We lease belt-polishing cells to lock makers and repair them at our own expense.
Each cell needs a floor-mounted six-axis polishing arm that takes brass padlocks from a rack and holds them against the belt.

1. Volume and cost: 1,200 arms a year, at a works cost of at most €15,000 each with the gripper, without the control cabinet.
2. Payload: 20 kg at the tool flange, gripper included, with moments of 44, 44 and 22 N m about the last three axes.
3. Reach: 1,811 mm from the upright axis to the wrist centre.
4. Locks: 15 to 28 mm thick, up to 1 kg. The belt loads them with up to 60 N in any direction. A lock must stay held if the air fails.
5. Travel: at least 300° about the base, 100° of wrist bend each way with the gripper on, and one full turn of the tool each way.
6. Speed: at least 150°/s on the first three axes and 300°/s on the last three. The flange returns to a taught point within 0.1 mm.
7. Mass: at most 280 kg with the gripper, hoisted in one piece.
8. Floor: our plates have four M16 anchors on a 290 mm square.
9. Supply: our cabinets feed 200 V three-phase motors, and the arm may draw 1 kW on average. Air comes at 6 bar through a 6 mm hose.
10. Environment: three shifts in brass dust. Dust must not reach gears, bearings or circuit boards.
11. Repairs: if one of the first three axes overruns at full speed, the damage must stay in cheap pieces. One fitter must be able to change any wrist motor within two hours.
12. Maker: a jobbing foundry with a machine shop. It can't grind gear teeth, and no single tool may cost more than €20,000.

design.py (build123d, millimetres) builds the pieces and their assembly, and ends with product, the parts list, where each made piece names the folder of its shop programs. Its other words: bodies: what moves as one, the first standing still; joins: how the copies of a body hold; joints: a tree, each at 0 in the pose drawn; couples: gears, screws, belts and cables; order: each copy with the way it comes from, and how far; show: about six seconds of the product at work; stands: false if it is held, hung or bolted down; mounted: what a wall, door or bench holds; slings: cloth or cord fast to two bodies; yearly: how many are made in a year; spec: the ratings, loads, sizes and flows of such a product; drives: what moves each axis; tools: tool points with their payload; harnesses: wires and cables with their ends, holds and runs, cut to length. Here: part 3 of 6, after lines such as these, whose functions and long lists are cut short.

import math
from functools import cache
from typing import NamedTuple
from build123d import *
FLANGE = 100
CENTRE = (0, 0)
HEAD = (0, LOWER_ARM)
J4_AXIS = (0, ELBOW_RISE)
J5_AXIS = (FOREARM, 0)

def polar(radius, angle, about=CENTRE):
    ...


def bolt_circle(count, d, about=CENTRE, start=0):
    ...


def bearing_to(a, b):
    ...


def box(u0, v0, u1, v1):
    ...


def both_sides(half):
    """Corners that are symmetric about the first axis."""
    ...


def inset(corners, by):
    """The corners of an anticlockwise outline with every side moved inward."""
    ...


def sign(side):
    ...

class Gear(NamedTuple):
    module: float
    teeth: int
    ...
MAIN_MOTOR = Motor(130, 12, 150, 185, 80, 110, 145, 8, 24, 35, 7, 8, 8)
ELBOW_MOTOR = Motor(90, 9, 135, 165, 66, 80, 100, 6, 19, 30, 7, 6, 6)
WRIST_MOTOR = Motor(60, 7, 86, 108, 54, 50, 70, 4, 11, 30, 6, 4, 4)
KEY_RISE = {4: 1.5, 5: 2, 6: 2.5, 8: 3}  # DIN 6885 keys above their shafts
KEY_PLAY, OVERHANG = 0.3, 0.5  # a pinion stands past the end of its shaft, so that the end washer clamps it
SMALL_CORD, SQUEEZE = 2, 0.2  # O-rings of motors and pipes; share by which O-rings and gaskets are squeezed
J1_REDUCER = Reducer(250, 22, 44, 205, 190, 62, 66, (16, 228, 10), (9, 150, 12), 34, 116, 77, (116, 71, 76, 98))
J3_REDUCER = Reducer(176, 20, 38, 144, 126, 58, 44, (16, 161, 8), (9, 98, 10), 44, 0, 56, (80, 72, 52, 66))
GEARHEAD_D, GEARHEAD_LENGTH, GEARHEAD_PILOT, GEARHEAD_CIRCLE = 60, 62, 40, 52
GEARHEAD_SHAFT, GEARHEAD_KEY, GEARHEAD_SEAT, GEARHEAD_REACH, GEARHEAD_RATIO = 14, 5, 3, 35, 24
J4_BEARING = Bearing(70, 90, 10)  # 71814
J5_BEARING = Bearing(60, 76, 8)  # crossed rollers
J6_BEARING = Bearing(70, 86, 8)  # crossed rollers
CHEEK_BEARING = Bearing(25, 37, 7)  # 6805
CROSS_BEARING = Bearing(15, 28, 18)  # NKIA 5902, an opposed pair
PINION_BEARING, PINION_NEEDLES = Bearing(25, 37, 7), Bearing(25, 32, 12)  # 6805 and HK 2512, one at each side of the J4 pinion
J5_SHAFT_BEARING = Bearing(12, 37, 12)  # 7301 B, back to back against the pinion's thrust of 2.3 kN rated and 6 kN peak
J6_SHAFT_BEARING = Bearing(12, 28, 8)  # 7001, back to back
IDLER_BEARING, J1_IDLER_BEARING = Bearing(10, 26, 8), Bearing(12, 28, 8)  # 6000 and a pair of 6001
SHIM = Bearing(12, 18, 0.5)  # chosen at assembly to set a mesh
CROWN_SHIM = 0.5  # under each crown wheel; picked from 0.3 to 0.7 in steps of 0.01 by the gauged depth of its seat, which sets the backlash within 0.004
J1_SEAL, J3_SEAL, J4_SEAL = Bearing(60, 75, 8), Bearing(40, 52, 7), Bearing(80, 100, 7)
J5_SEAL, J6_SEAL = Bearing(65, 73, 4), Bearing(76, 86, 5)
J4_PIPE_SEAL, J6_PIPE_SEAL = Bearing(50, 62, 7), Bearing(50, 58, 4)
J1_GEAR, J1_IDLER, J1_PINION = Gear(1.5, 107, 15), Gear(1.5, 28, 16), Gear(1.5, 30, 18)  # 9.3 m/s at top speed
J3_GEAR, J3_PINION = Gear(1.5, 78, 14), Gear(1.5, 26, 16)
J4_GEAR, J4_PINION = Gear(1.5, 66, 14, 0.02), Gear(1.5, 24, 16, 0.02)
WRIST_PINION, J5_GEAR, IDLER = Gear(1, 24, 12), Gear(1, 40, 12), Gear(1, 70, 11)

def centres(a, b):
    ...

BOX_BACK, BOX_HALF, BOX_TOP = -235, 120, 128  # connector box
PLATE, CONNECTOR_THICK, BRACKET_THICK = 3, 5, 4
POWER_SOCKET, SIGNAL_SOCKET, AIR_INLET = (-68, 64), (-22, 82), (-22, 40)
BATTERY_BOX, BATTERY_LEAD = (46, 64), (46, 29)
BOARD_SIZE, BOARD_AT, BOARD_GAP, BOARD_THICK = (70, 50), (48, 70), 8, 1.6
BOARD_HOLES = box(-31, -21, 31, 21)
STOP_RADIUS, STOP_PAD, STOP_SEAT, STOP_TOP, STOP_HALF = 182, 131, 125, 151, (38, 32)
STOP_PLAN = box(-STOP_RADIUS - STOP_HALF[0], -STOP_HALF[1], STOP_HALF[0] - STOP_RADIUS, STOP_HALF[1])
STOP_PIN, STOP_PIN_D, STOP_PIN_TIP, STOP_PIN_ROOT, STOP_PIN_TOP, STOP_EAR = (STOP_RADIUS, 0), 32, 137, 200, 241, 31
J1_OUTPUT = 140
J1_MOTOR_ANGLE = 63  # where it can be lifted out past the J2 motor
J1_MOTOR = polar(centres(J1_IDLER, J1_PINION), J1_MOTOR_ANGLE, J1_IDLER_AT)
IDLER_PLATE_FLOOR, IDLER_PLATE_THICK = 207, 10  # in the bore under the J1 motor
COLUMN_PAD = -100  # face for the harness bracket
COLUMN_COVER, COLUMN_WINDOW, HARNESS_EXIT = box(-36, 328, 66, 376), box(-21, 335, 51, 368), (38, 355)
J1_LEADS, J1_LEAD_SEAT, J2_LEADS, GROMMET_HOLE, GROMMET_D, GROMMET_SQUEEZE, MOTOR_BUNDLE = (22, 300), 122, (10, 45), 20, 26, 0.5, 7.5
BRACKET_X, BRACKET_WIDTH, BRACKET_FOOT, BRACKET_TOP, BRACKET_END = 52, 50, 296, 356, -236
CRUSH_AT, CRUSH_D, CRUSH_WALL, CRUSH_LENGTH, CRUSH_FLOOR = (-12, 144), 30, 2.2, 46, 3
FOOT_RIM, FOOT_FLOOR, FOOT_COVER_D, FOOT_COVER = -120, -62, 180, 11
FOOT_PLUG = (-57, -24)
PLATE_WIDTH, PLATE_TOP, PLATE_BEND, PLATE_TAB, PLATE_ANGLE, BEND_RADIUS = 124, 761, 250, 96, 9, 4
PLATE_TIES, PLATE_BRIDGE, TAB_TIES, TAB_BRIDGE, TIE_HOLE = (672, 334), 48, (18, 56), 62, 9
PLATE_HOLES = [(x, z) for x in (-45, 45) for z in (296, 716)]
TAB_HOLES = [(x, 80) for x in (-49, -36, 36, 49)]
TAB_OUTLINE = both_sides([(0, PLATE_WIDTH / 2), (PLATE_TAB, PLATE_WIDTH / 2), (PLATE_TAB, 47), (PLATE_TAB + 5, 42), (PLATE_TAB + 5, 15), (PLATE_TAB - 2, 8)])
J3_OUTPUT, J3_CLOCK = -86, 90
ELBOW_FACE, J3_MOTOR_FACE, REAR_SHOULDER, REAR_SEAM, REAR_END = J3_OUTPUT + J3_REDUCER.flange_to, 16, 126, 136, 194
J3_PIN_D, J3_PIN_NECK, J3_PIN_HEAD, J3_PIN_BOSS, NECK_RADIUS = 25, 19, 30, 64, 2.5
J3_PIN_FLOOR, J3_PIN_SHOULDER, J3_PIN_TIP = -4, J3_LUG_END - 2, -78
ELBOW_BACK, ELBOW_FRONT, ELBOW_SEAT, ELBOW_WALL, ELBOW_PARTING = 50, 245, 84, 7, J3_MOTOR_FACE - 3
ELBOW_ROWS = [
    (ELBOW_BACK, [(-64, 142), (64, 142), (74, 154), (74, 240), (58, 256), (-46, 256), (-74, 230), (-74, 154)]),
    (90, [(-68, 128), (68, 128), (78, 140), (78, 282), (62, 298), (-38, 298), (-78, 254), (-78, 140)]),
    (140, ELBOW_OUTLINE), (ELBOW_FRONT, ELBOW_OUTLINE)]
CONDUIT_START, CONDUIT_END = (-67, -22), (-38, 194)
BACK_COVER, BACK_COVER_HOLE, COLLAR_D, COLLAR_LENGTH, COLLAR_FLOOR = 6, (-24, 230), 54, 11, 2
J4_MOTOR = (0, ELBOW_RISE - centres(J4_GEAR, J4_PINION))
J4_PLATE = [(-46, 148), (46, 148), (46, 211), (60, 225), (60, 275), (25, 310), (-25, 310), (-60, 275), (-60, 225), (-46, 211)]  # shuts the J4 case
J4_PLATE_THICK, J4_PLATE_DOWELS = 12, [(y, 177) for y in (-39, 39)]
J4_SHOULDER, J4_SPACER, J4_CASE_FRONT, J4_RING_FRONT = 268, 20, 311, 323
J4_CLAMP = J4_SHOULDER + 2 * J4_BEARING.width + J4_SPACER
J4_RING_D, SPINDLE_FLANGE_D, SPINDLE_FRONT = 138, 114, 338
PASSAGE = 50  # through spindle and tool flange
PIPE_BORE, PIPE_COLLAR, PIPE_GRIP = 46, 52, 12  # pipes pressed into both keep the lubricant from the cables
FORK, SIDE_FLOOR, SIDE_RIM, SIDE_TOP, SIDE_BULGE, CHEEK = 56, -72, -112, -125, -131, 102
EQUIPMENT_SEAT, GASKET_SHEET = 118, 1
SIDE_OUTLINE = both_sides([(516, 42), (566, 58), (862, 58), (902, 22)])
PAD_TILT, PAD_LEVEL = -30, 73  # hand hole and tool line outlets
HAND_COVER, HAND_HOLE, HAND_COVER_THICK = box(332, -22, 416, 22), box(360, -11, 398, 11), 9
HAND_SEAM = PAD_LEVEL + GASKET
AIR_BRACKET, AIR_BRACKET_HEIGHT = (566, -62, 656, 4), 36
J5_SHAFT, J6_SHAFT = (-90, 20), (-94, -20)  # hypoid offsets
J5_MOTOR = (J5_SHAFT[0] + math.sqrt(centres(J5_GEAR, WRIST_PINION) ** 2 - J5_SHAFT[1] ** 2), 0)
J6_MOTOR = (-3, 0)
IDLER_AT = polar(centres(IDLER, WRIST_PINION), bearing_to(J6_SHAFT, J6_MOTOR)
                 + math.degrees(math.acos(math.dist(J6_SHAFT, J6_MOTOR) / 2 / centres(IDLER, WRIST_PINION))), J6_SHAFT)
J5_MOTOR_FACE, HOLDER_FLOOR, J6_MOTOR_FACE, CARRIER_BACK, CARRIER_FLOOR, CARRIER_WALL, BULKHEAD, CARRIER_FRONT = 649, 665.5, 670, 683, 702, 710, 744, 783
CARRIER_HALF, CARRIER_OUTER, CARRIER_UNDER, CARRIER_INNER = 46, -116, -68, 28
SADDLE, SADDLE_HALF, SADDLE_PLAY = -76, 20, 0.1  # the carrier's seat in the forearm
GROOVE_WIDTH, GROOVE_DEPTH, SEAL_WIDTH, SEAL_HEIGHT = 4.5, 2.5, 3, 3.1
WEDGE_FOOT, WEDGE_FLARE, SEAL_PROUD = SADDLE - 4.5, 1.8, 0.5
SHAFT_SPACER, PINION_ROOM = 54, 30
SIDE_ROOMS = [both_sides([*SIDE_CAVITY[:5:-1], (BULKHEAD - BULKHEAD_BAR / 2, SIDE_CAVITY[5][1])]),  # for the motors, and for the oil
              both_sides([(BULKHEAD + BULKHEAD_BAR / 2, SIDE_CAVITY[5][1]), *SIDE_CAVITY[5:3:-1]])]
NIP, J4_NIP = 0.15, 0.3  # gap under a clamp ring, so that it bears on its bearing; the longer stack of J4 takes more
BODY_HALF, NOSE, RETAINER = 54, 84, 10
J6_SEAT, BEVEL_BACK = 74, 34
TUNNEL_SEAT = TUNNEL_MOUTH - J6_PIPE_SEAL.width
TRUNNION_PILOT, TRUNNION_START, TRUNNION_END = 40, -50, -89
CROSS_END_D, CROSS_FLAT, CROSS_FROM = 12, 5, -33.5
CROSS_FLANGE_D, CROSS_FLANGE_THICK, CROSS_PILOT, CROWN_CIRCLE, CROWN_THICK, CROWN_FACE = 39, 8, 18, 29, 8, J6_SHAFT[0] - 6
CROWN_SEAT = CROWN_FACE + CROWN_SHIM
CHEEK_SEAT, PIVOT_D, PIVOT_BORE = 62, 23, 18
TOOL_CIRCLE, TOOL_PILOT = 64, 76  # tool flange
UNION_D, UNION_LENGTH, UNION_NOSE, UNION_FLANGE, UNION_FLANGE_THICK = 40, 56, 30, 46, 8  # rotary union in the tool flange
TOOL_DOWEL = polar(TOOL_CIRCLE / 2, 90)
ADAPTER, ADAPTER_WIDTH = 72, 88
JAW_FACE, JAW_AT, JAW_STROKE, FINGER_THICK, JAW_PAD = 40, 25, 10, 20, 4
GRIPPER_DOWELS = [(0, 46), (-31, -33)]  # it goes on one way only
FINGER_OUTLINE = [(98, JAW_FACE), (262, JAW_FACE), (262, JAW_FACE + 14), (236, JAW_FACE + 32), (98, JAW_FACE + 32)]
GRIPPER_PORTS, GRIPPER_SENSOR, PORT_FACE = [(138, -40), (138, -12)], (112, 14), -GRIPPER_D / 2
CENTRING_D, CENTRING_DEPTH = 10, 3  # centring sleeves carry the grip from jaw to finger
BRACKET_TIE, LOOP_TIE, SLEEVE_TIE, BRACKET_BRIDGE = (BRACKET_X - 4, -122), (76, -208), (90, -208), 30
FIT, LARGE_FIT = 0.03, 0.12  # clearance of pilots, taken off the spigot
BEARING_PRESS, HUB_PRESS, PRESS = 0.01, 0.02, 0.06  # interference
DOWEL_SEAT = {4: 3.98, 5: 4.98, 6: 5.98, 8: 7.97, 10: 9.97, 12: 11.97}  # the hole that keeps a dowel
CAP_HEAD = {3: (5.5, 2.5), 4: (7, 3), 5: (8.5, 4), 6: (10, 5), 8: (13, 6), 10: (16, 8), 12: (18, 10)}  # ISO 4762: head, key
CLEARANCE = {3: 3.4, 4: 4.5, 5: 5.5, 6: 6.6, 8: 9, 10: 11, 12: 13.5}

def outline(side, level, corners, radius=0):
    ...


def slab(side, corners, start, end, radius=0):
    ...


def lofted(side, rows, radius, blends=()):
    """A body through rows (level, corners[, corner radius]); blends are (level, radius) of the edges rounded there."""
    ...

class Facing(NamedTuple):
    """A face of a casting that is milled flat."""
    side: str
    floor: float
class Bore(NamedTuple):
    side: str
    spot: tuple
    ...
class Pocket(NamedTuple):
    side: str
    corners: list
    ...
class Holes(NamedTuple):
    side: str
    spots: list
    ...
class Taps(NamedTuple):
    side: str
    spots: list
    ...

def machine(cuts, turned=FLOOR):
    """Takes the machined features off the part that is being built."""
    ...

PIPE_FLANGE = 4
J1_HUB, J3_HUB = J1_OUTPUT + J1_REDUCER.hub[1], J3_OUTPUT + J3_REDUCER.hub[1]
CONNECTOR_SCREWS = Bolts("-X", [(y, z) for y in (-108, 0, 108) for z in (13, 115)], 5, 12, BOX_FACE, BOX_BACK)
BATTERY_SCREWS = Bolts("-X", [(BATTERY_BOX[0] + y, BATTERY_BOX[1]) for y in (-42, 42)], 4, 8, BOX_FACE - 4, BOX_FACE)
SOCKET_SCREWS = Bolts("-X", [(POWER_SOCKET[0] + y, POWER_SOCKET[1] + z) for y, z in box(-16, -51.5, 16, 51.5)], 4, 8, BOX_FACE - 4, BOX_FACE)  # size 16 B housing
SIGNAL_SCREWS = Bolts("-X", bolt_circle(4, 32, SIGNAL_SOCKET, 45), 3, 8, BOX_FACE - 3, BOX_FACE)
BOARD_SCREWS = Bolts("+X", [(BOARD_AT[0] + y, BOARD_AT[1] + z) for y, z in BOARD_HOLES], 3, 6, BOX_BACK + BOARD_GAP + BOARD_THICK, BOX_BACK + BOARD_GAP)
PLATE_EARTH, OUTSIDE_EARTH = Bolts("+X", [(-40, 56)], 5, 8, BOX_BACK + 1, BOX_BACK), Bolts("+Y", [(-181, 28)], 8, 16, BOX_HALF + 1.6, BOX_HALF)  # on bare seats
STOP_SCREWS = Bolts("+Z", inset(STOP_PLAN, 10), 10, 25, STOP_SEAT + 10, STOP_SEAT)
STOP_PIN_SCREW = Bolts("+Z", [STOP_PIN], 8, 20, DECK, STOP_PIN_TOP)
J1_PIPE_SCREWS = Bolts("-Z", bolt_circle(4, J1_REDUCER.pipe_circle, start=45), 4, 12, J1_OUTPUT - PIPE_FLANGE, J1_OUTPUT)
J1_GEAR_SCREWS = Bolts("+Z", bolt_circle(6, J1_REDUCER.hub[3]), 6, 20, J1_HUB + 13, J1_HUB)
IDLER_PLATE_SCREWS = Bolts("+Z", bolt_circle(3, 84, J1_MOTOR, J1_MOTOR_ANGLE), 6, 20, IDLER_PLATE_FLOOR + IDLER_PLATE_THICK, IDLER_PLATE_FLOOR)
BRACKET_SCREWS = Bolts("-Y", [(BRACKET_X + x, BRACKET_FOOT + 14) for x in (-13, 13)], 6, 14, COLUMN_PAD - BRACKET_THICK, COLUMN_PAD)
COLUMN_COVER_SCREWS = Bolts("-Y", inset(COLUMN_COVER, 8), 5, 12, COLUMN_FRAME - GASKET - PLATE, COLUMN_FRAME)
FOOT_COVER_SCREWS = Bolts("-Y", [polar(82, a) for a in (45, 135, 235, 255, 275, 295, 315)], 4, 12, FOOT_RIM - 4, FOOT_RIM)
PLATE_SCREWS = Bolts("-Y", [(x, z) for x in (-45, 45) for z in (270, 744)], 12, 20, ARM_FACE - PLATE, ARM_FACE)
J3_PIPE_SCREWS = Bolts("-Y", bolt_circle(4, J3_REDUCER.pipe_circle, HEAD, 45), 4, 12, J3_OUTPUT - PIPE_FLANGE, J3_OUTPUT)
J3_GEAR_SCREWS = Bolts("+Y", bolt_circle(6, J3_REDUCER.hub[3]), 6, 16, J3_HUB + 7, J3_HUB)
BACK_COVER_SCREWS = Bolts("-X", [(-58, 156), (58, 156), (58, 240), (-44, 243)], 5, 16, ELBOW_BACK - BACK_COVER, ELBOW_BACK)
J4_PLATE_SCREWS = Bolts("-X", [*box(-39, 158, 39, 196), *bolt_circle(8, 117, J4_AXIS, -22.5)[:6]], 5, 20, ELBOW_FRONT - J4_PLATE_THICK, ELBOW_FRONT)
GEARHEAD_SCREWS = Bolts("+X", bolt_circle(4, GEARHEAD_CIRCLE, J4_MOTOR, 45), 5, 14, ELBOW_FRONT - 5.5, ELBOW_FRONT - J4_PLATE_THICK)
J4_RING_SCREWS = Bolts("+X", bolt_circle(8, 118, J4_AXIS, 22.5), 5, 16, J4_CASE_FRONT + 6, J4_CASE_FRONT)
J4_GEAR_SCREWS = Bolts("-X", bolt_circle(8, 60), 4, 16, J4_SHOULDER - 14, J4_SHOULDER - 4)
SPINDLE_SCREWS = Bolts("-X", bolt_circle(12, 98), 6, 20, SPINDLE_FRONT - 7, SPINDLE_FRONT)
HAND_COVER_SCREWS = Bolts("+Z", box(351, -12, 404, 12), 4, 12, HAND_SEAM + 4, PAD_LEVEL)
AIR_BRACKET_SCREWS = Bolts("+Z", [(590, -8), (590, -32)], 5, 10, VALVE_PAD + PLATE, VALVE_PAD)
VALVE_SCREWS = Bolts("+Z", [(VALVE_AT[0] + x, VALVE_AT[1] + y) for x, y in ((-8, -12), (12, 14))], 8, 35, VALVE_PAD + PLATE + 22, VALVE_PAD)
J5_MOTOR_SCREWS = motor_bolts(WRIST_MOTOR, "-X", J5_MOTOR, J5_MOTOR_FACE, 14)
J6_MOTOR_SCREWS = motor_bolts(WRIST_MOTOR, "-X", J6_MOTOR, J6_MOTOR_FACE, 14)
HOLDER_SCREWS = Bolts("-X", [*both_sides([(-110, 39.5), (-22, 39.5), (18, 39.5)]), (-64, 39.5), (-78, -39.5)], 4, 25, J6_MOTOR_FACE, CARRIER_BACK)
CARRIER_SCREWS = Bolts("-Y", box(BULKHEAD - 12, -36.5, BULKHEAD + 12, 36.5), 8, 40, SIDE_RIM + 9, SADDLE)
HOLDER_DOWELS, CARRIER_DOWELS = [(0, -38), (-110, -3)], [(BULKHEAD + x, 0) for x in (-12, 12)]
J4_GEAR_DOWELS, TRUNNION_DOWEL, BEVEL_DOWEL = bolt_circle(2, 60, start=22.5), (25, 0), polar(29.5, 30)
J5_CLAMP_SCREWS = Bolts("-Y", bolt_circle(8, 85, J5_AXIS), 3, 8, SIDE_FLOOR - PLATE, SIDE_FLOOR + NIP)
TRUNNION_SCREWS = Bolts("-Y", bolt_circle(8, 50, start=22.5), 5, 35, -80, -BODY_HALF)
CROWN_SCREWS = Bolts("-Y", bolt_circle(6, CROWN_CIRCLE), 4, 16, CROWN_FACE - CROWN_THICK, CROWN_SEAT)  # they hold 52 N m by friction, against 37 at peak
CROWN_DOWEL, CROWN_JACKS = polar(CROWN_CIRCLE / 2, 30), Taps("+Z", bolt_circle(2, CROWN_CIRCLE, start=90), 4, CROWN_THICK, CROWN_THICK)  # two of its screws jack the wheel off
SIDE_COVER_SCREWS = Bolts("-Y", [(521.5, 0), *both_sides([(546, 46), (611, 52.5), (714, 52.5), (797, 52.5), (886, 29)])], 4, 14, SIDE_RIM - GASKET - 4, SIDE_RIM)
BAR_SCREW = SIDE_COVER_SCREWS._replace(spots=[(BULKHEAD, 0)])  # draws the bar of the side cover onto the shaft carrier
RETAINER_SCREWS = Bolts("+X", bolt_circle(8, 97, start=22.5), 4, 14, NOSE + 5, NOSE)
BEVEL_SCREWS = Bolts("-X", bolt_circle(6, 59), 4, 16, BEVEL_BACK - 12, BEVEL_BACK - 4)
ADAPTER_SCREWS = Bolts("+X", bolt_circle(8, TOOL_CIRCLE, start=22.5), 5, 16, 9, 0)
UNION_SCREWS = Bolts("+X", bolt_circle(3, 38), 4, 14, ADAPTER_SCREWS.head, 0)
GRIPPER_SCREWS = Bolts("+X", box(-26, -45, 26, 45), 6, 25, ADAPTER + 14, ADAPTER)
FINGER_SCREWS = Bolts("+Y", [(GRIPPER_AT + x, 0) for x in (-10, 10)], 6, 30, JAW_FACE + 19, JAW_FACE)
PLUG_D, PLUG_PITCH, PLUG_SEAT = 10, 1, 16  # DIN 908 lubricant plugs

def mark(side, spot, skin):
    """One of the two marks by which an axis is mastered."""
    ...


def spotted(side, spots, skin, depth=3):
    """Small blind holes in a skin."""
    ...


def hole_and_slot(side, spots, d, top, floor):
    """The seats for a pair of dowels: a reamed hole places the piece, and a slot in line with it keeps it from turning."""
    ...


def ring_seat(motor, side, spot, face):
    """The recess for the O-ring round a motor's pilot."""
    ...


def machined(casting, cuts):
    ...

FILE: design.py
# ---------------------------------------------------------------- turned pieces
class Turned(NamedTuple):
    """Steps (diameter, length) from z = 0 upward; every outer corner has a lead-in chamfer."""
    outer: list
    inner: list = ()
    cuts: list = ()
    gear: Gear = None
    key: int = 0
    crown: float = 0  # a larger chamfer at the top rim
    neck: tuple = ()  # a waist with round corners: diameter, from, to

    @property
    def length(self):
        return sum(length for _, length in self.outer)

    def contour(self, inside=False):
        steps, out = (self.inner, -1) if inside else (self.outer, 1)
        points, z = [], 0
        for k, (d, length) in enumerate(steps):
            low = k == 0 or out * (d - steps[k - 1][0]) > 0
            high = k == len(steps) - 1 or out * (d - steps[k + 1][0]) > 0
            small = 0.5 if d > 30 else 0.3
            top = self.crown if self.crown and not inside and k == len(steps) - 1 else small
            points += [(d / 2 - out * small, z), (d / 2, z + small)] if low else [(d / 2, z)]
            z += length
            points += [(d / 2, z - top), (d / 2 - out * top, z)] if high else [(d / 2, z)]
        return points

    @property
    def teeth_from(self):
        return sum(length for _, length in self.outer[:[d for d, _ in self.outer].index(self.gear.tip)])

    @property
    def keyway(self):
        return min(d for d, _ in self.inner) / 2 + KEY_RISE[self.key] + KEY_PLAY


def tooth_ring(gear):
    """All that lies outside the 20 degree involute teeth of a gear; a tooth stands on +x."""
    pitch = gear.module * gear.teeth / 2
    base, root, past = pitch * math.cos(math.radians(20)), pitch - 1.25 * gear.module, gear.tip / 2 + 0.1 * gear.module

    def involute(r):
        a = math.acos(min(base / r, 1))
        return math.tan(a) - a

    def half_tooth(r):
        return math.degrees((math.pi * gear.module / 2 - gear.backlash) / 2 / pitch + involute(pitch) - involute(r))

    edges, step = [], 360 / gear.teeth
    for k in range(gear.teeth):
        rise, fall = ([polar(r, k * step + s * half_tooth(r)) for r in (root, pitch, past)] for s in (-1, 1))
        edges += [Edge.make_three_point_arc(*rise), Edge.make_line(rise[2], fall[2]), Edge.make_three_point_arc(*fall[::-1]),
                  Edge.make_line(fall[0], polar(root, (k + 1) * step - half_tooth(root)))]
    return Face(Wire.make_circle(past + 2), [Wire(edges)])


def revolved(points):
    """A body of revolution about z from (radius, z) points."""
    with BuildPart() as p:
        with BuildSketch(Plane.XZ):
            Polygon(*points, align=None)
        revolve(axis=Axis.Z)
    return p.part


def turned(piece):
    bore = piece.contour(True)[::-1] or [(0, piece.length), (0, 0)]
    with BuildPart() as p:
        with BuildSketch(Plane.XZ):
            Polygon(*piece.contour(), *bore, align=None)
            if piece.neck:
                d, start, end = piece.neck
                with Locations((d, (start + end) / 2)):
                    RectangleRounded(d, end - start, NECK_RADIUS, mode=Mode.SUBTRACT)
        revolve(axis=Axis.Z)
        if piece.gear:
            extrude(Pos(0, 0, piece.teeth_from) * tooth_ring(piece.gear), piece.gear.width, dir=(0, 0, 1), mode=Mode.SUBTRACT)
        if piece.key:
            add(slab("Z", box(0, -piece.key / 2, piece.keyway, piece.key / 2), 0, piece.length), mode=Mode.SUBTRACT)
        if piece.cuts:
            machine(piece.cuts)
    return p.part


def seen_from(bolts, side, spot, level):
    """A set of screws in the coordinates of a piece that stands on that place."""
    def z(v):
        return sign(side) * (v - level)

    return bolts._replace(side="+Z" if bolts.side == side else "-Z", spots=[(u - spot[0], v - spot[1]) for u, v in bolts.spots], head=z(bolts.head), face=z(bolts.face))


def sunk(bolts, top):
    return [bolts.seats(top), bolts.holes()]


def pressed_pipe(length):
    return Turned([(PASSAGE, length), (PIPE_COLLAR + 2 * HUB_PRESS, PIPE_GRIP)], [(PIPE_BORE, length + PIPE_GRIP)])


def spacer(outside, bore, length):  # faced to suit its bearings, which sets their preload; drawn at its nominal length
    return Turned([(outside, length)], [(bore, length)])


J1_PIPE_AT, J3_PIPE_AT = ("+Z", CENTRE, J1_OUTPUT - PIPE_FLANGE), ("+Y", HEAD, J3_OUTPUT - PIPE_FLANGE)
J1_GEAR_AT, J3_GEAR_AT, J4_GEAR_AT = ("+Z", CENTRE, J1_HUB), ("+Y", CENTRE, J3_HUB), ("+X", CENTRE, J4_SHOULDER - 20)
FOOT_COVER_AT, SPINDLE_AT, J4_RING_AT = ("-Y", CENTRE, FOOT_RIM + 6), ("+X", CENTRE, J4_GEAR_SCREWS.face), ("+X", J4_AXIS, J4_CLAMP)
TRUNNION_AT, J5_CLAMP_AT = ("-Y", CENTRE, TRUNNION_START), ("-Y", J5_AXIS, SIDE_FLOOR)
FLANGE_AT, RETAINER_AT = ("+X", CENTRE, BEVEL_SCREWS.face), ("+X", CENTRE, J6_SEAT + J6_BEARING.width)
IDLER_PLATE_AT, J4_PIPE_AT, J6_PIPE_AT = ("+Z", J1_MOTOR, IDLER_PLATE_FLOOR), ("+X", CENTRE, ELBOW_FRONT - 10), ("+X", CENTRE, TUNNEL_SEAT - 1.5)
CROSS_AT, CROWN_AT = ("-Y", CENTRE, CROSS_FROM - OVERHANG), ("-Y", CENTRE, CROWN_FACE)
TOOL_SCREWS = seen_from(ADAPTER_SCREWS, "+X", CENTRE, BEVEL_SCREWS.face - FLANGE)

TURNED = {
    "J1 pipe": Turned([(90, PIPE_FLANGE), (J1_REDUCER.bore - FIT, 5), (J1_SEAL.bore, 106)], [(54, 115)], [seen_from(J1_PIPE_SCREWS, *J1_PIPE_AT).holes()]),
    "J3 pipe": Turned([(68, PIPE_FLANGE), (J3_REDUCER.bore - FIT, 5), (J3_SEAL.bore, 101)], [(34, 110)], [seen_from(J3_PIPE_SCREWS, *J3_PIPE_AT).holes()]),
    "J4 pipe": pressed_pipe(J4_GEAR_SCREWS.face - J4_PIPE_AT[2]),
    "J6 pipe": pressed_pipe(BEVEL_SCREWS.face - J6_PIPE_AT[2]),
    "J1 centre gear": Turned([(J1_REDUCER.hub[0], 7), (J1_GEAR.tip, J1_GEAR.width)], [(J1_REDUCER.hub[2], 22)], sunk(seen_from(J1_GEAR_SCREWS, *J1_GEAR_AT), 22), J1_GEAR),
    "J1 idler": Turned([(J1_IDLER.tip, J1_IDLER.width)], [(J1_IDLER_BEARING.outside - HUB_PRESS, J1_IDLER.width)], gear=J1_IDLER),
    "J1 idler pin": Turned([(J1_IDLER_BEARING.bore, IDLER_PLATE_THICK + SHIM.width + J1_IDLER.width), (16, 3)]),
    "J1 idler plate": Turned([(MAIN_MOTOR.pilot - LARGE_FIT, IDLER_PLATE_THICK)], [(J1_PINION.tip + 4, IDLER_PLATE_THICK)], [
        seen_from(IDLER_PLATE_SCREWS, *IDLER_PLATE_AT).holes(),
        Holes("+Z", [polar(-centres(J1_IDLER, J1_PINION), J1_MOTOR_ANGLE)], DOWEL_SEAT[J1_IDLER_BEARING.bore], IDLER_PLATE_THICK, -1, "ream")]),
    "J3 centre gear": Turned([(J3_GEAR.tip, J3_GEAR.width)], [(J3_REDUCER.hub[2], J3_GEAR.width)], sunk(seen_from(J3_GEAR_SCREWS, *J3_GEAR_AT), J3_GEAR.width), J3_GEAR),
    "J1 pinion": Turned([(36, 5.5), (J1_PINION.tip, J1_PINION.width), (36, 5)], [(MAIN_MOTOR.shaft, 28.5)], gear=J1_PINION, key=MAIN_MOTOR.key),
    "J3 pinion": Turned([(32, 7.5), (J3_PINION.tip, J3_PINION.width)], [(ELBOW_MOTOR.shaft, 23.5)], gear=J3_PINION, key=ELBOW_MOTOR.key),
    "J4 pinion": Turned([(PINION_BEARING.bore + BEARING_PRESS, PINION_BEARING.width), (28.5, 4), (J4_PINION.tip, J4_PINION.width), (PINION_NEEDLES.bore - 0.005, 15)],  # h5 under the needles
                        [(GEARHEAD_SHAFT - HUB_PRESS, 32.5), (20, 9.5)], gear=J4_PINION, key=GEARHEAD_KEY),
    "Wrist pinion": Turned([(17, 1.5), (19, 11), (WRIST_PINION.tip, WRIST_PINION.width)], [(WRIST_MOTOR.shaft, 24.5)], gear=WRIST_PINION, key=WRIST_MOTOR.key),
    "J5 gear": Turned([(19, 21.5), (J5_GEAR.tip, J5_GEAR.width)], [(WRIST_MOTOR.shaft, 26.5), (18, 7)], gear=J5_GEAR, key=WRIST_MOTOR.key),
    "Shaft spacer": spacer(16, J5_SHAFT_BEARING.bore + 0.2, SHAFT_SPACER),
    "Idler": Turned([(IDLER.tip, IDLER.width)], [(IDLER_BEARING.outside - BEARING_PRESS, IDLER_BEARING.width), (23, 3)], gear=IDLER),
    "Idler stud": Turned([(IDLER_BEARING.bore, IDLER_BEARING.width - OVERHANG), (14, 5), (12, CARRIER_WALL - CARRIER_FLOOR)], [], [Taps("-Z", [CENTRE], 5, 0, 12)]),
    "J4 gear": Turned([(J4_GEAR.tip, J4_GEAR.width), (76, 6)], [(PASSAGE + 0.2, 16), (J4_BEARING.bore, 4)],
                      [*sunk(seen_from(J4_GEAR_SCREWS, *J4_GEAR_AT), 0), Holes("-Z", J4_GEAR_DOWELS, 4 + FIT, 0, 16, "ream")], J4_GEAR),
    "J4 spindle": Turned([(J4_BEARING.bore, 44), (76, 4), (J4_SEAL.bore, 12), (SPINDLE_FLANGE_D - LARGE_FIT, 14)], [(PIPE_COLLAR, PIPE_GRIP), (PASSAGE, 74 - PIPE_GRIP)],
                         [seen_from(J4_GEAR_SCREWS, *SPINDLE_AT).taps(), Holes("-Z", J4_GEAR_DOWELS, DOWEL_SEAT[4], 0, 7, "ream"), *sunk(seen_from(SPINDLE_SCREWS, *SPINDLE_AT), 60)]),
    "J4 outer spacer": spacer(J4_BEARING.outside - 0.2, 84, J4_SPACER),
    "J4 inner spacer": spacer(76, J4_BEARING.bore + 0.2, J4_SPACER),
    "J4 ring": Turned([(J4_BEARING.outside - FIT, 3 + J4_NIP), (J4_RING_D, 12 - J4_NIP)], [(84, 8), (J4_SEAL.outside, J4_SEAL.width)], sunk(seen_from(J4_RING_SCREWS, *J4_RING_AT), 15), crown=2),
    "Foot cover": Turned([(145.8, 6), (FOOT_COVER_D, FOOT_COVER)], [], [*sunk(seen_from(FOOT_COVER_SCREWS, *FOOT_COVER_AT), 6 + FOOT_COVER),
                         Holes("+Z", [FOOT_PLUG], 38, 6 + FOOT_COVER, 12, "flat"), Taps("+Z", [FOOT_PLUG], 12, 12, 16)], crown=5),
    "Trunnion": Turned([(TRUNNION_PILOT - FIT, 4), (J5_SEAL.bore, 10), (J5_BEARING.bore, J5_BEARING.width - NIP), (TRUNNION_PILOT - FIT, 17 + NIP)],
                       [(CROSS_BEARING.outside, CROSS_BEARING.width), (24, 3), (CROSS_BEARING.outside, CROSS_BEARING.width)],
                       [seen_from(TRUNNION_SCREWS._replace(head=SIDE_FLOOR), *TRUNNION_AT).holes(True), Holes("-Z", [TRUNNION_DOWEL], DOWEL_SEAT[5], 4, 22, "ream")]),
    "Cross shaft": Turned([(CROSS_END_D + HUB_PRESS, 16.5), (CROSS_BEARING.bore + BEARING_PRESS, 38.5), (19, 2.5), (CROSS_FLANGE_D, CROSS_FLANGE_THICK), (CROSS_PILOT - 0.01, 7)], [],
                          [seen_from(CROWN_SCREWS, *CROSS_AT).taps(CROSS_FLANGE_THICK),
                           Holes("+Z", [CROWN_DOWEL], DOWEL_SEAT[4], CROSS_AT[2] - CROWN_SEAT, CROSS_AT[2] - CROWN_SEAT - CROSS_FLANGE_THICK - 1, "ream"), Taps("-Z", [CENTRE], 5, 0, 12),
                           *(Pocket(side, box(-14, -6, 14, 16), 5.5, sign(side) * (CROSS_FLAT + 1.5), sign(side) * CROSS_FLAT) for side in ("+X", "-X"))]),
    "Cross spacer": spacer(19, CROSS_BEARING.bore + 0.2, TRUNNION_START - TRUNNION_END - 2 * CROSS_BEARING.width),
    "Cheek pivot": Turned([(PIVOT_D + PRESS, 12), (CHEEK_BEARING.bore + BEARING_PRESS, 15), (29, 5)], [(PIVOT_BORE, 32)]),
    "Tool flange": Turned([(J6_BEARING.bore, 52), (TOOL_PILOT - 0.08, 18)], [(PIPE_COLLAR, PIPE_GRIP), (PASSAGE, 70 - PIPE_GRIP)],
                          [seen_from(BEVEL_SCREWS, *FLANGE_AT).taps(), Holes("-Z", [BEVEL_DOWEL], DOWEL_SEAT[4], 0, 7, "ream"), TOOL_SCREWS.taps(), Holes("+Z", [TOOL_DOWEL], 5, 70, 62, "ream")]),
    "J6 spacer": spacer(75, J6_BEARING.bore + 0.2, J6_SEAT - BEVEL_BACK),
    "J6 retainer": Turned([(J6_BEARING.outside - FIT, 2 + NIP), (2 * BODY_HALF - 1, RETAINER - NIP)], [(81.5, 7), (J6_SEAL.outside, J6_SEAL.width)],
                          [*sunk(seen_from(RETAINER_SCREWS, *RETAINER_AT), 2 + RETAINER), mark("+Z", (0, 48), 2 + RETAINER)]),  # in line with the tool dowel
    "J1 stop pin": Turned([(STOP_PIN_D - 2 * FIT, STOP_PIN_TOP - STOP_PIN_TIP)], [], [seen_from(STOP_PIN_SCREW, "+Z", STOP_PIN, STOP_PIN_TIP).taps()]),
    "J3 stop pin": Turned([(J3_PIN_D + 2 * HUB_PRESS, J3_PIN_FLOOR - J3_PIN_SHOULDER), (J3_PIN_HEAD, J3_PIN_SHOULDER - J3_PIN_TIP)],
                          neck=(J3_PIN_NECK, J3_PIN_FLOOR - ELBOW_FACE, J3_PIN_FLOOR - J3_PIN_SHOULDER)),
    "Crush buffer": Turned([(CRUSH_D, CRUSH_LENGTH)], [], [Bore("+Z", CENTRE, CRUSH_D - 2 * CRUSH_WALL, CRUSH_LENGTH, CRUSH_FLOOR), Holes("+Z", [CENTRE], CLEARANCE[8], CRUSH_FLOOR, -1)]),
    "Conduit collar": Turned([(COLLAR_D, COLLAR_LENGTH)], [(32.5, COLLAR_FLOOR), (44, COLLAR_LENGTH - COLLAR_FLOOR)], crown=2),
}


def make_j1_pipe():
    return turned(TURNED["J1 pipe"])


def make_j3_pipe():
    return turned(TURNED["J3 pipe"])


def make_j4_pipe():
    return turned(TURNED["J4 pipe"])


def make_j6_pipe():
    return turned(TURNED["J6 pipe"])


def make_j1_centre_gear():
    return turned(TURNED["J1 centre gear"])


def make_j3_centre_gear():
    return turned(TURNED["J3 centre gear"])


def make_j1_idler():
    return turned(TURNED["J1 idler"])


def make_j1_idler_pin():
    return turned(TURNED["J1 idler pin"])


def make_j1_idler_plate():
    return turned(TURNED["J1 idler plate"])


def make_j1_pinion():
    return turned(TURNED["J1 pinion"])


def make_j3_pinion():
    return turned(TURNED["J3 pinion"])


def make_j4_pinion():
    return turned(TURNED["J4 pinion"])


def make_wrist_pinion():
    return turned(TURNED["Wrist pinion"])


def make_j5_gear():
    return turned(TURNED["J5 gear"])


def make_shaft_spacer():
    return turned(TURNED["Shaft spacer"])


def make_idler():
    return turned(TURNED["Idler"])


def make_idler_stud():
    return turned(TURNED["Idler stud"])


def make_j4_gear():
    return turned(TURNED["J4 gear"])


def make_j4_spindle():
    return turned(TURNED["J4 spindle"])


def make_j4_outer_spacer():
    return turned(TURNED["J4 outer spacer"])


def make_j4_inner_spacer():
    return turned(TURNED["J4 inner spacer"])


def make_j4_ring():
    return turned(TURNED["J4 ring"])


def make_foot_cover():
    return turned(TURNED["Foot cover"])


def make_trunnion():
    return turned(TURNED["Trunnion"])


def make_cross_shaft():
    return turned(TURNED["Cross shaft"])


def make_cross_spacer():
    return turned(TURNED["Cross spacer"])


def make_cheek_pivot():
    return turned(TURNED["Cheek pivot"])


def make_tool_flange():
    return turned(TURNED["Tool flange"])


def make_j6_spacer():
    return turned(TURNED["J6 spacer"])


def make_j6_retainer():
    return turned(TURNED["J6 retainer"])


def make_j1_stop_pin():
    return turned(TURNED["J1 stop pin"])


def make_j3_stop_pin():
    return turned(TURNED["J3 stop pin"])


def make_crush_buffer():
    return turned(TURNED["Crush buffer"])


def make_conduit_collar():
    return turned(TURNED["Conduit collar"])


# ---------------------------------------------------------------- pieces from sheet and plate
class Leg(NamedTuple):
    corners: list
    radius: float
    holes: list = ()  # spot, diameter
    slots: list = ()  # end, end, width
    windows: list = ()  # corners, radius


class Sheet(NamedTuple):
    """A flat leg; a second one is folded up from its edge x = 0, and counts its own x from the end of the bend."""
    thickness: float
    flat: Leg
    folded: Leg = None
    angle: float = 0
    cuts: list = ()


def leg_sketch(leg, bent):
    with BuildSketch() as s:
        if leg.corners == box(-leg.radius, -leg.radius, leg.radius, leg.radius):
            Circle(leg.radius)
        else:
            Polygon(*leg.corners, align=None)
            fillet([v for v in s.vertices() if not (bent and abs(v.X) < 0.01)], leg.radius)
        for spot, d in leg.holes:
            with Locations(spot):
                Circle(d / 2, mode=Mode.SUBTRACT)
        for a, b, width in leg.slots:
            with Locations(((a[0] + b[0]) / 2, (a[1] + b[1]) / 2)):
                SlotCenterToCenter(math.dist(a, b), width, bearing_to(a, b), mode=Mode.SUBTRACT)
        for corners, radius in leg.windows:
            add(outline("Z", 0, corners, radius), mode=Mode.SUBTRACT)
    return s.sketch


def cut_and_folded(sheet):
    with BuildPart() as p:
        extrude(leg_sketch(sheet.flat, sheet.folded), sheet.thickness, dir=(0, 0, 1))
        if sheet.folded:
            hinge = Axis((0, 0, sheet.thickness + BEND_RADIUS), (0, -1, 0))
            revolve(p.faces().filter_by(Axis.X).sort_by(Axis.X)[-1], hinge, sheet.angle)
            extrude(leg_sketch(sheet.folded, True).rotate(hinge, sheet.angle), sheet.thickness, dir=Vector(0, 0, 1).rotate(Axis.Y, -sheet.angle))
        if sheet.cuts:
            machine(sheet.cuts)
    return p.part


def clearances(bolts, moved=lambda u, v: (u, v)):
    return [(moved(*spot), CLEARANCE[bolts.d]) for spot in bolts.spots]


def crown_shim(outside, pilot, bolts, *spots):
    r = outside / 2
    return Sheet(CROWN_SHIM, Leg(box(-r, -r, r, r), r, [(CENTRE, pilot + 0.4), *clearances(bolts._replace(spots=[*bolts.spots, *spots]))]))


def plate_taps(bolts):
    return Taps("-Z", bolts.spots, bolts.d, 0, CONNECTOR_THICK + 2)


BRACKET_BEND, AIR_BEND = BRACKET_TOP - BRACKET_THICK - BEND_RADIUS, AIR_BRACKET[0] + PLATE + BEND_RADIUS
BRACKET_ROOT = COLUMN_PAD - BRACKET_THICK - BEND_RADIUS
J4_PLATE_AT = ("+X", CENTRE, J4_PLATE_SCREWS.head)
SEAL_ROOT = CARRIER_HALF - GROOVE_DEPTH
SEAL_FLANK, SEAL_END = SEAL_ROOT + SEAL_HEIGHT + SADDLE_PLAY, SIDE_RIM - SEAL_PROUD
FINGER_HOLES = [(x, FINGER_THICK / 2) for x, _ in FINGER_SCREWS.spots]
SHEETS = {
    "Connector plate": Sheet(CONNECTOR_THICK, Leg(
        box(2 - BOX_HALF, 4, BOX_HALF - 2, BOX_TOP - 3), 8, [*clearances(CONNECTOR_SCREWS), (SIGNAL_SOCKET, 22), (BATTERY_LEAD, 12)],
        windows=[([(POWER_SOCKET[0] + y, POWER_SOCKET[1] + z) for y, z in box(-18, -41, 18, 41)], 3)]),
        cuts=[*map(plate_taps, (BATTERY_SCREWS, SOCKET_SCREWS, SIGNAL_SCREWS, BOARD_SCREWS, PLATE_EARTH)), Taps("-Z", [AIR_INLET], 14, 0, CONNECTOR_THICK + 2, 1)]),
    "Cable plate": Sheet(PLATE, Leg(
        box(PLATE_BEND - PLATE_TOP, -PLATE_WIDTH / 2, 0, PLATE_WIDTH / 2), 8,
        [*clearances(PLATE_SCREWS, lambda x, z: (PLATE_BEND - z, x)), *(((PLATE_BEND - z, x), 12) for x, z in PLATE_HOLES),
         *(((PLATE_BEND - z, s * PLATE_BRIDGE / 2), TIE_HOLE) for z in PLATE_TIES for s in (-1, 1))]),
        Leg(TAB_OUTLINE, 8,
            [*(((down, x), 6) for x, down in TAB_HOLES), *(((down, s * TAB_BRIDGE / 2), TIE_HOLE) for down in TAB_TIES for s in (-1, 1))]), PLATE_ANGLE),
    "Harness bracket": Sheet(BRACKET_THICK, Leg(
        box(BRACKET_FOOT - BRACKET_BEND, -BRACKET_WIDTH / 2, 0, BRACKET_WIDTH / 2), 5, clearances(BRACKET_SCREWS, lambda x, z: (z - BRACKET_BEND, BRACKET_X - x))),
        Leg([(0, -BRACKET_WIDTH / 2), (52, -BRACKET_WIDTH / 2), (76, -50), (BRACKET_ROOT - BRACKET_END, -50), (BRACKET_ROOT - BRACKET_END, -4),
             (80, BRACKET_WIDTH / 2), (0, BRACKET_WIDTH / 2)], 6,
            [*(((BRACKET_ROOT - BRACKET_TIE[1], BRACKET_X - BRACKET_TIE[0] + s * 10), TIE_HOLE) for s in (-1, 1)),
             *(((BRACKET_ROOT - y + s * BRACKET_BRIDGE / 2, BRACKET_X - x), TIE_HOLE) for x, y in (LOOP_TIE, SLEEVE_TIE) for s in (-1, 1))]), 90),
    "Air bracket": Sheet(PLATE, Leg(
        [(AIR_BEND - AIR_BRACKET[2], -AIR_BRACKET[3]), (-10, -AIR_BRACKET[3]), (0, 14), (0, -AIR_BRACKET[1]), (-50, -AIR_BRACKET[1]), (AIR_BEND - AIR_BRACKET[2], 44)], 4,
        [hole for bolts in (AIR_BRACKET_SCREWS, VALVE_SCREWS) for hole in clearances(bolts, lambda x, y: (AIR_BEND - x, -y))]),
        Leg(box(0, 14, AIR_BRACKET_HEIGHT, -AIR_BRACKET[1]), 9, slots=[((16, y), (23, y), 14) for y in (27, 48)]), 90),
    "Back cover": Sheet(BACK_COVER, Leg(inset(ELBOW_ROWS[0][1], 2), 10, clearances(BACK_COVER_SCREWS)),
                        cuts=[Taps("-Z", [CONDUIT_END], 32, 0, BACK_COVER + 3, 1.5), spotted("-Z", [BACK_COVER_HOLE], 0)]),

    "J4 motor plate": Sheet(J4_PLATE_THICK, Leg(J4_PLATE, 6, [(J4_AXIS, PASSAGE + 4), (J4_MOTOR, PINION_BEARING.outside - 3.5)]), cuts=[
        Bore("+Z", J4_AXIS, J4_PIPE_SEAL.outside, J4_PLATE_THICK, J4_PLATE_THICK - J4_PIPE_SEAL.width, 0.5), *sunk(seen_from(GEARHEAD_SCREWS, *J4_PLATE_AT), J4_PLATE_THICK),
        Bore("-Z", J4_MOTOR, GEARHEAD_PILOT, 0, GEARHEAD_SEAT, 0.5), Bore("-Z", J4_MOTOR, PINION_BEARING.outside, GEARHEAD_SEAT, GEARHEAD_SEAT + PINION_BEARING.width, 0.5),
        seen_from(J4_PLATE_SCREWS, *J4_PLATE_AT).holes(), *hole_and_slot("-Z", J4_PLATE_DOWELS, 6, 0, J4_PLATE_THICK + 1)]),
    "J5 clamp ring": Sheet(PLATE, Leg(bolt_circle(8, 100), 36, [(CENTRE, 71.5), *clearances(seen_from(J5_CLAMP_SCREWS, *J5_CLAMP_AT))])),
    "J5 shim": crown_shim(65, TRUNNION_PILOT, TRUNNION_SCREWS, TRUNNION_DOWEL),
    "J6 shim": crown_shim(CROSS_FLANGE_D, CROSS_PILOT, CROWN_SCREWS, CROWN_DOWEL, *CROWN_JACKS.spots),
    "Hand gasket": Sheet(GASKET_SHEET, Leg(HAND_COVER, 18, clearances(HAND_COVER_SCREWS), windows=[(HAND_HOLE, 10)])),
    "Column cover": Sheet(PLATE, Leg(COLUMN_COVER, 6, [*clearances(COLUMN_COVER_SCREWS), (HARNESS_EXIT, GROMMET_HOLE)])),
    "Column gasket": Sheet(GASKET_SHEET, Leg(COLUMN_COVER, 6, clearances(COLUMN_COVER_SCREWS), windows=[(COLUMN_WINDOW, 8)])),
    "Side gasket": Sheet(GASKET_SHEET, Leg(SIDE_OUTLINE, 18, [*clearances(SIDE_COVER_SCREWS), *clearances(BAR_SCREW)], windows=[(room, 8) for room in SIDE_ROOMS])),
    "Bulkhead seal": Sheet(SEAL_WIDTH, Leg(both_sides([(SADDLE - GROOVE_DEPTH, SEAL_ROOT), (SEAL_END, SEAL_ROOT), (SEAL_END, SEAL_FLANK + WEDGE_FLARE),
                                                       (WEDGE_FOOT, SEAL_FLANK), (SADDLE - GROOVE_DEPTH + SEAL_HEIGHT, SEAL_FLANK)]), 0.3)),
    "Finger": Sheet(FINGER_THICK, Leg(FINGER_OUTLINE, 3),
                    cuts=[*sunk(FINGER_SCREWS._replace(spots=FINGER_HOLES), FINGER_OUTLINE[-1][1]),
                          *(Bore("-Y", spot, CENTRING_D, JAW_FACE, JAW_FACE + CENTRING_DEPTH + 0.3) for spot in FINGER_HOLES)]),
}


def make_connector_plate():
    return cut_and_folded(SHEETS["Connector plate"])


def make_cable_plate():
    return cut_and_folded(SHEETS["Cable plate"])


def make_harness_bracket():
    return cut_and_folded(SHEETS["Harness bracket"])


def make_air_bracket():
    return cut_and_folded(SHEETS["Air bracket"])


def make_back_cover():
    return cut_and_folded(SHEETS["Back cover"])


def make_j4_motor_plate():
    return cut_and_folded(SHEETS["J4 motor plate"])


def make_j5_clamp_ring():
    return cut_and_folded(SHEETS["J5 clamp ring"])


def make_j5_shim():
    return cut_and_folded(SHEETS["J5 shim"])


def make_j6_shim():
    return cut_and_folded(SHEETS["J6 shim"])


def make_column_cover():
    return cut_and_folded(SHEETS["Column cover"])


def make_column_gasket():
    return cut_and_folded(SHEETS["Column gasket"])


def make_side_gasket():
    return cut_and_folded(SHEETS["Side gasket"])


def make_bulkhead_seal():
    return cut_and_folded(SHEETS["Bulkhead seal"])


def make_hand_gasket():
    return cut_and_folded(SHEETS["Hand gasket"])


def make_finger():
    return cut_and_folded(SHEETS["Finger"])


# ---------------------------------------------------------------- milled pieces
class Milled(NamedTuple):
    """A sawn block from corner to corner, and what is cut from it."""
    low: tuple
    high: tuple
    cuts: list


def rear_seat(bearing):
    """Where the rear bearing of a hypoid pinion meets its shoulder."""
    return CARRIER_FRONT - bearing.width - SHAFT_SPACER


def shaft_bores(side, spot, bearing, top, floor):
    """A bearing's seat, with a relief so that only the outer ring bears on the shoulder."""
    return [Bore(side, spot, bearing.outside, top, floor, 0.5), Holes(side, [spot], round(0.84 * bearing.outside), floor, floor - sign(side), "flat")]


def across_carrier(side, x0, x1, top, floor, radius=10.5):
    return Pocket(side, box(x0, -CARRIER_HALF - radius - 1, x1, CARRIER_HALF + radius + 1), radius, top, floor)


SHAFTS = [(J5_SHAFT, J5_SHAFT_BEARING), (J6_SHAFT, J6_SHAFT_BEARING)]
GROOVE = BULKHEAD - GROOVE_WIDTH / 2, BULKHEAD + GROOVE_WIDTH / 2
MILLED = {
    "J1 stop": Milled((*STOP_PLAN[0], STOP_SEAT), (*STOP_PLAN[2], STOP_TOP), [
        *(Pocket("+Z", box(-STOP_RADIUS - 50, s * 9, 50 - STOP_RADIUS, s * 44), 10.5, STOP_TOP, STOP_SCREWS.head) for s in (-1, 1)), STOP_SCREWS.holes()]),
    "Motor holder": Milled((J5_MOTOR_FACE, CARRIER_OUTER, -CARRIER_HALF), (CARRIER_BACK, CARRIER_INNER, CARRIER_HALF), [
        Bore("+X", J5_SHAFT, J5_GEAR.tip + 2, CARRIER_BACK, HOLDER_FLOOR), Holes("+X", [J6_SHAFT, IDLER_AT], 14, CARRIER_BACK, CARRIER_BACK - 3, "flat"),
        *hole_and_slot("+X", HOLDER_DOWELS, 5, CARRIER_BACK, CARRIER_BACK - 7),
        Pocket("-X", box((J5_MOTOR[0] + J6_MOTOR[0]) / 2, -58, CARRIER_INNER + 12, 58), 10.5, J5_MOTOR_FACE, J6_MOTOR_FACE),
        *(cut for spot, face in ((J5_MOTOR, J5_MOTOR_FACE), (J6_MOTOR, J6_MOTOR_FACE)) for cut in (
            ring_seat(WRIST_MOTOR, "-X", spot, face), Bore("-X", spot, WRIST_MOTOR.pilot, face + (1 - SQUEEZE) * SMALL_CORD, face + 4, 0.3),
            Bore("-X", spot, PINION_ROOM, face + 4, CARRIER_BACK + 0.5))),
        J5_MOTOR_SCREWS.taps(), J6_MOTOR_SCREWS.taps(), *sunk(HOLDER_SCREWS, J5_MOTOR_FACE)]),
    "Shaft carrier": Milled((CARRIER_BACK, CARRIER_OUTER, -CARRIER_HALF), (CARRIER_FRONT, CARRIER_INNER, CARRIER_HALF), [
        *(Bore("-X", spot, d, CARRIER_BACK, CARRIER_FLOOR) for spot, d in (
            (IDLER_AT, IDLER.tip + 3), (J5_SHAFT, J5_SHAFT_BEARING.outside + 3), (J6_SHAFT, PINION_ROOM + 1), (J6_MOTOR, PINION_ROOM))),
        *(cut for spot, b in SHAFTS for cut in shaft_bores("-X", spot, b, CARRIER_FLOOR, rear_seat(b))),
        Holes("-X", [J6_MOTOR], 17, CARRIER_FLOOR, CARRIER_WALL - 2.5, "flat"), Holes("-X", [IDLER_AT], DOWEL_SEAT[12], CARRIER_FLOOR, CARRIER_WALL + 1, "ream"),
        Holes("-X", [J5_SHAFT, J6_SHAFT], 18, rear_seat(J5_SHAFT_BEARING), CARRIER_FRONT - J6_SHAFT_BEARING.width),
        HOLDER_SCREWS.taps(), Holes("-X", HOLDER_DOWELS, 5, CARRIER_BACK, CARRIER_BACK + 8, "ream"),
        *(Pocket(side, box(GROOVE[0], CARRIER_OUTER - 4, GROOVE[1], SADDLE + 4), 2, sign(side) * CARRIER_HALF, sign(side) * SEAL_ROOT) for side in ("+Z", "-Z")),
        across_carrier("-Y", CARRIER_WALL, CARRIER_FRONT + 12, CARRIER_OUTER, SIDE_RIM), *sunk(CARRIER_SCREWS, SIDE_RIM), BAR_SCREW.taps(),
        Pocket("+X", box(CARRIER_UNDER, -58, CARRIER_INNER + 12, 58), 10.5, CARRIER_FRONT, CARRIER_WALL),
        *(cut for spot, b in SHAFTS for cut in shaft_bores("+X", spot, b, CARRIER_FRONT, CARRIER_FRONT - b.width)),
        across_carrier("+Y", BULKHEAD - SADDLE_HALF - 3, BULKHEAD + SADDLE_HALF + 3, CARRIER_UNDER, SADDLE), across_carrier("+Y", *GROOVE, SADDLE, SADDLE - GROOVE_DEPTH, 2),
        *hole_and_slot("+Y", CARRIER_DOWELS, 8, SADDLE, SADDLE - 16)]),
    "Gripper adapter": Milled((-3, -ADAPTER_WIDTH / 2, PORT_FACE), (ADAPTER, ADAPTER_WIDTH / 2, -PORT_FACE), [
        Bore("+X", CENTRE, 78, ADAPTER, ADAPTER_SCREWS.head), GRIPPER_SCREWS.taps(), *hole_and_slot("+X", GRIPPER_DOWELS, 5, ADAPTER, ADAPTER - 8),
        Bore("-X", CENTRE, TOOL_PILOT, -3, 0, 0.5), Bore("-X", CENTRE, UNION_NOSE, 0, ADAPTER_SCREWS.head + 0.5, 1), UNION_SCREWS.holes(True),
        ADAPTER_SCREWS.holes(True), Holes("-X", [TOOL_DOWEL], 5, 0, ADAPTER_SCREWS.head, "ream"), Pocket("-Z", box(20, -18, 62, 18), 9, PORT_FACE, -33)]),
}


def milled(piece):
    with BuildPart() as p:
        with Locations(piece.low):
            Box(*(b - a for a, b in zip(piece.low, piece.high)), align=Align.MIN)
        machine(piece.cuts)
    return p.part


def make_j1_stop():
    return milled(MILLED["J1 stop"])


def make_motor_holder():
    return milled(MILLED["Motor holder"])


def make_shaft_carrier():
    return milled(MILLED["Shaft carrier"])


def make_gripper_adapter():
    return milled(MILLED["Gripper adapter"])


def hand_cover_casting():
    top = PAD_LEVEL + HAND_COVER_THICK
    return lofted("Z", [(HAND_SEAM, inset(HAND_COVER, -1)), (top, HAND_COVER)], 18, [(top, 3)])


HAND_COVER_CUTS = [Facing("-Z", HAND_SEAM), *sunk(HAND_COVER_SCREWS, PAD_LEVEL + HAND_COVER_THICK), spotted("+Z", [(369, 0), (386, 0)], PAD_LEVEL + HAND_COVER_THICK)]


def make_hand_cover():
    return machined(hand_cover_casting(), HAND_COVER_CUTS)


HOOK_D, HOOK_THREAD, HOOK_STEM, HOOK_RADIUS, HOOK_ANGLE, HOOK_TIP = 8, 12, 26, 20, 50, 22


def make_hook():
    with BuildPart() as p:
        with BuildLine(Plane.XZ) as path:
            stem = Line((0, -HOOK_THREAD), (0, HOOK_STEM - HOOK_THREAD))
            bow = JernArc(stem @ 1, stem % 1, HOOK_RADIUS, -HOOK_ANGLE)
            Line(bow @ 1, bow @ 1 + (bow % 1) * HOOK_TIP)
        with BuildSketch(Plane.XY.offset(-HOOK_THREAD)):
            Circle(HOOK_D / 2)
        sweep(path=path.line)
    return p.part


def make_encoder_board():
    with BuildPart() as p:
        with BuildSketch():
            RectangleRounded(*BOARD_SIZE, 2)
            with Locations(*BOARD_HOLES):
                Circle(1.6, mode=Mode.SUBTRACT)
        extrude(amount=BOARD_THICK)
    return p.part


# ---------------------------------------------------------------- bought pieces
def hexagon(across, start, end):
    return slab("Z", bolt_circle(6, across / math.cos(math.radians(30))), start, end)


def ring(bore, outside, start, end):
    return revolved(box(bore / 2, start, outside / 2, end))


@cache
def make_cap_screw(d, length):
    head, key = CAP_HEAD[d]
    with BuildPart() as p:
        add(revolved([(0, -length), (d / 2 - 0.5, -length), (d / 2, 0.5 - length), (d / 2, 0), (head / 2, 0), (head / 2, 0.9 * d), (head / 2 - 0.1 * d, d), (0, d)]))
        add(hexagon(key, 0.45 * d, d), mode=Mode.SUBTRACT)
    return p.part


@cache
def make_dowel(d, length):
    r = (d + BEARING_PRESS) / 2  # m6
    return revolved([(0, 0), (r - 0.4, 0), (r, 1), (r, length - 1), (r - 0.4, length), (0, length)])


END_WASHER, WASHER_THICK = {4: 14, 5: 18, 6: 25, 8: 32}, 2


@cache
def make_end_washer(d, outside=0):
    return ring(d + 0.4, outside or END_WASHER[d], 0, WASHER_THICK)


def make_earth_washer():
    return ring(8.4, 16, 0, OUTSIDE_EARTH.head - OUTSIDE_EARTH.face)


@cache
def make_shim():
    return ring(SHIM.bore + 0.1, SHIM.outside, 0, SHIM.width)


@cache
def make_plug():  # its copper sealing ring is drawn as part of the head
    with BuildPart() as p:
        add(revolved([(0, -7), (PLUG_D / 2, -7), (PLUG_D / 2, 0), (7, 0), (7, 3), (0, 3)]))
        add(hexagon(5, -2, 3), mode=Mode.SUBTRACT)
    return p.part


def raceway(bearing):
    """Where the rings of a bearing part: the outer one, with the rolling elements, runs in a groove of the inner one."""
    r, depth, w = bearing.bore / 2 + 0.16 * (bearing.outside - bearing.bore), 0.05 * (bearing.outside - bearing.bore), bearing.width
    return [(r, 0), (r, 0.3 * w), (r - depth, 0.4 * w), (r - depth, 0.6 * w), (r, 0.7 * w), (r, w)]


@cache
def make_inner_ring(bearing):
    return revolved([(bearing.bore / 2, 0), *raceway(bearing), (bearing.bore / 2, bearing.width)])


@cache
def make_outer_ring(bearing):
    r, w = bearing.outside / 2, bearing.width
    race = [(x + 0.02, min(max(z, 0.3), w - 0.3)) for x, z in raceway(bearing)]
    land = r - 0.16 * (bearing.outside - bearing.bore)
    return revolved([(land, 0.3), (land, 0), (r, 0), (r, w), (land, w), (land, w - 0.3), *race[::-1]])
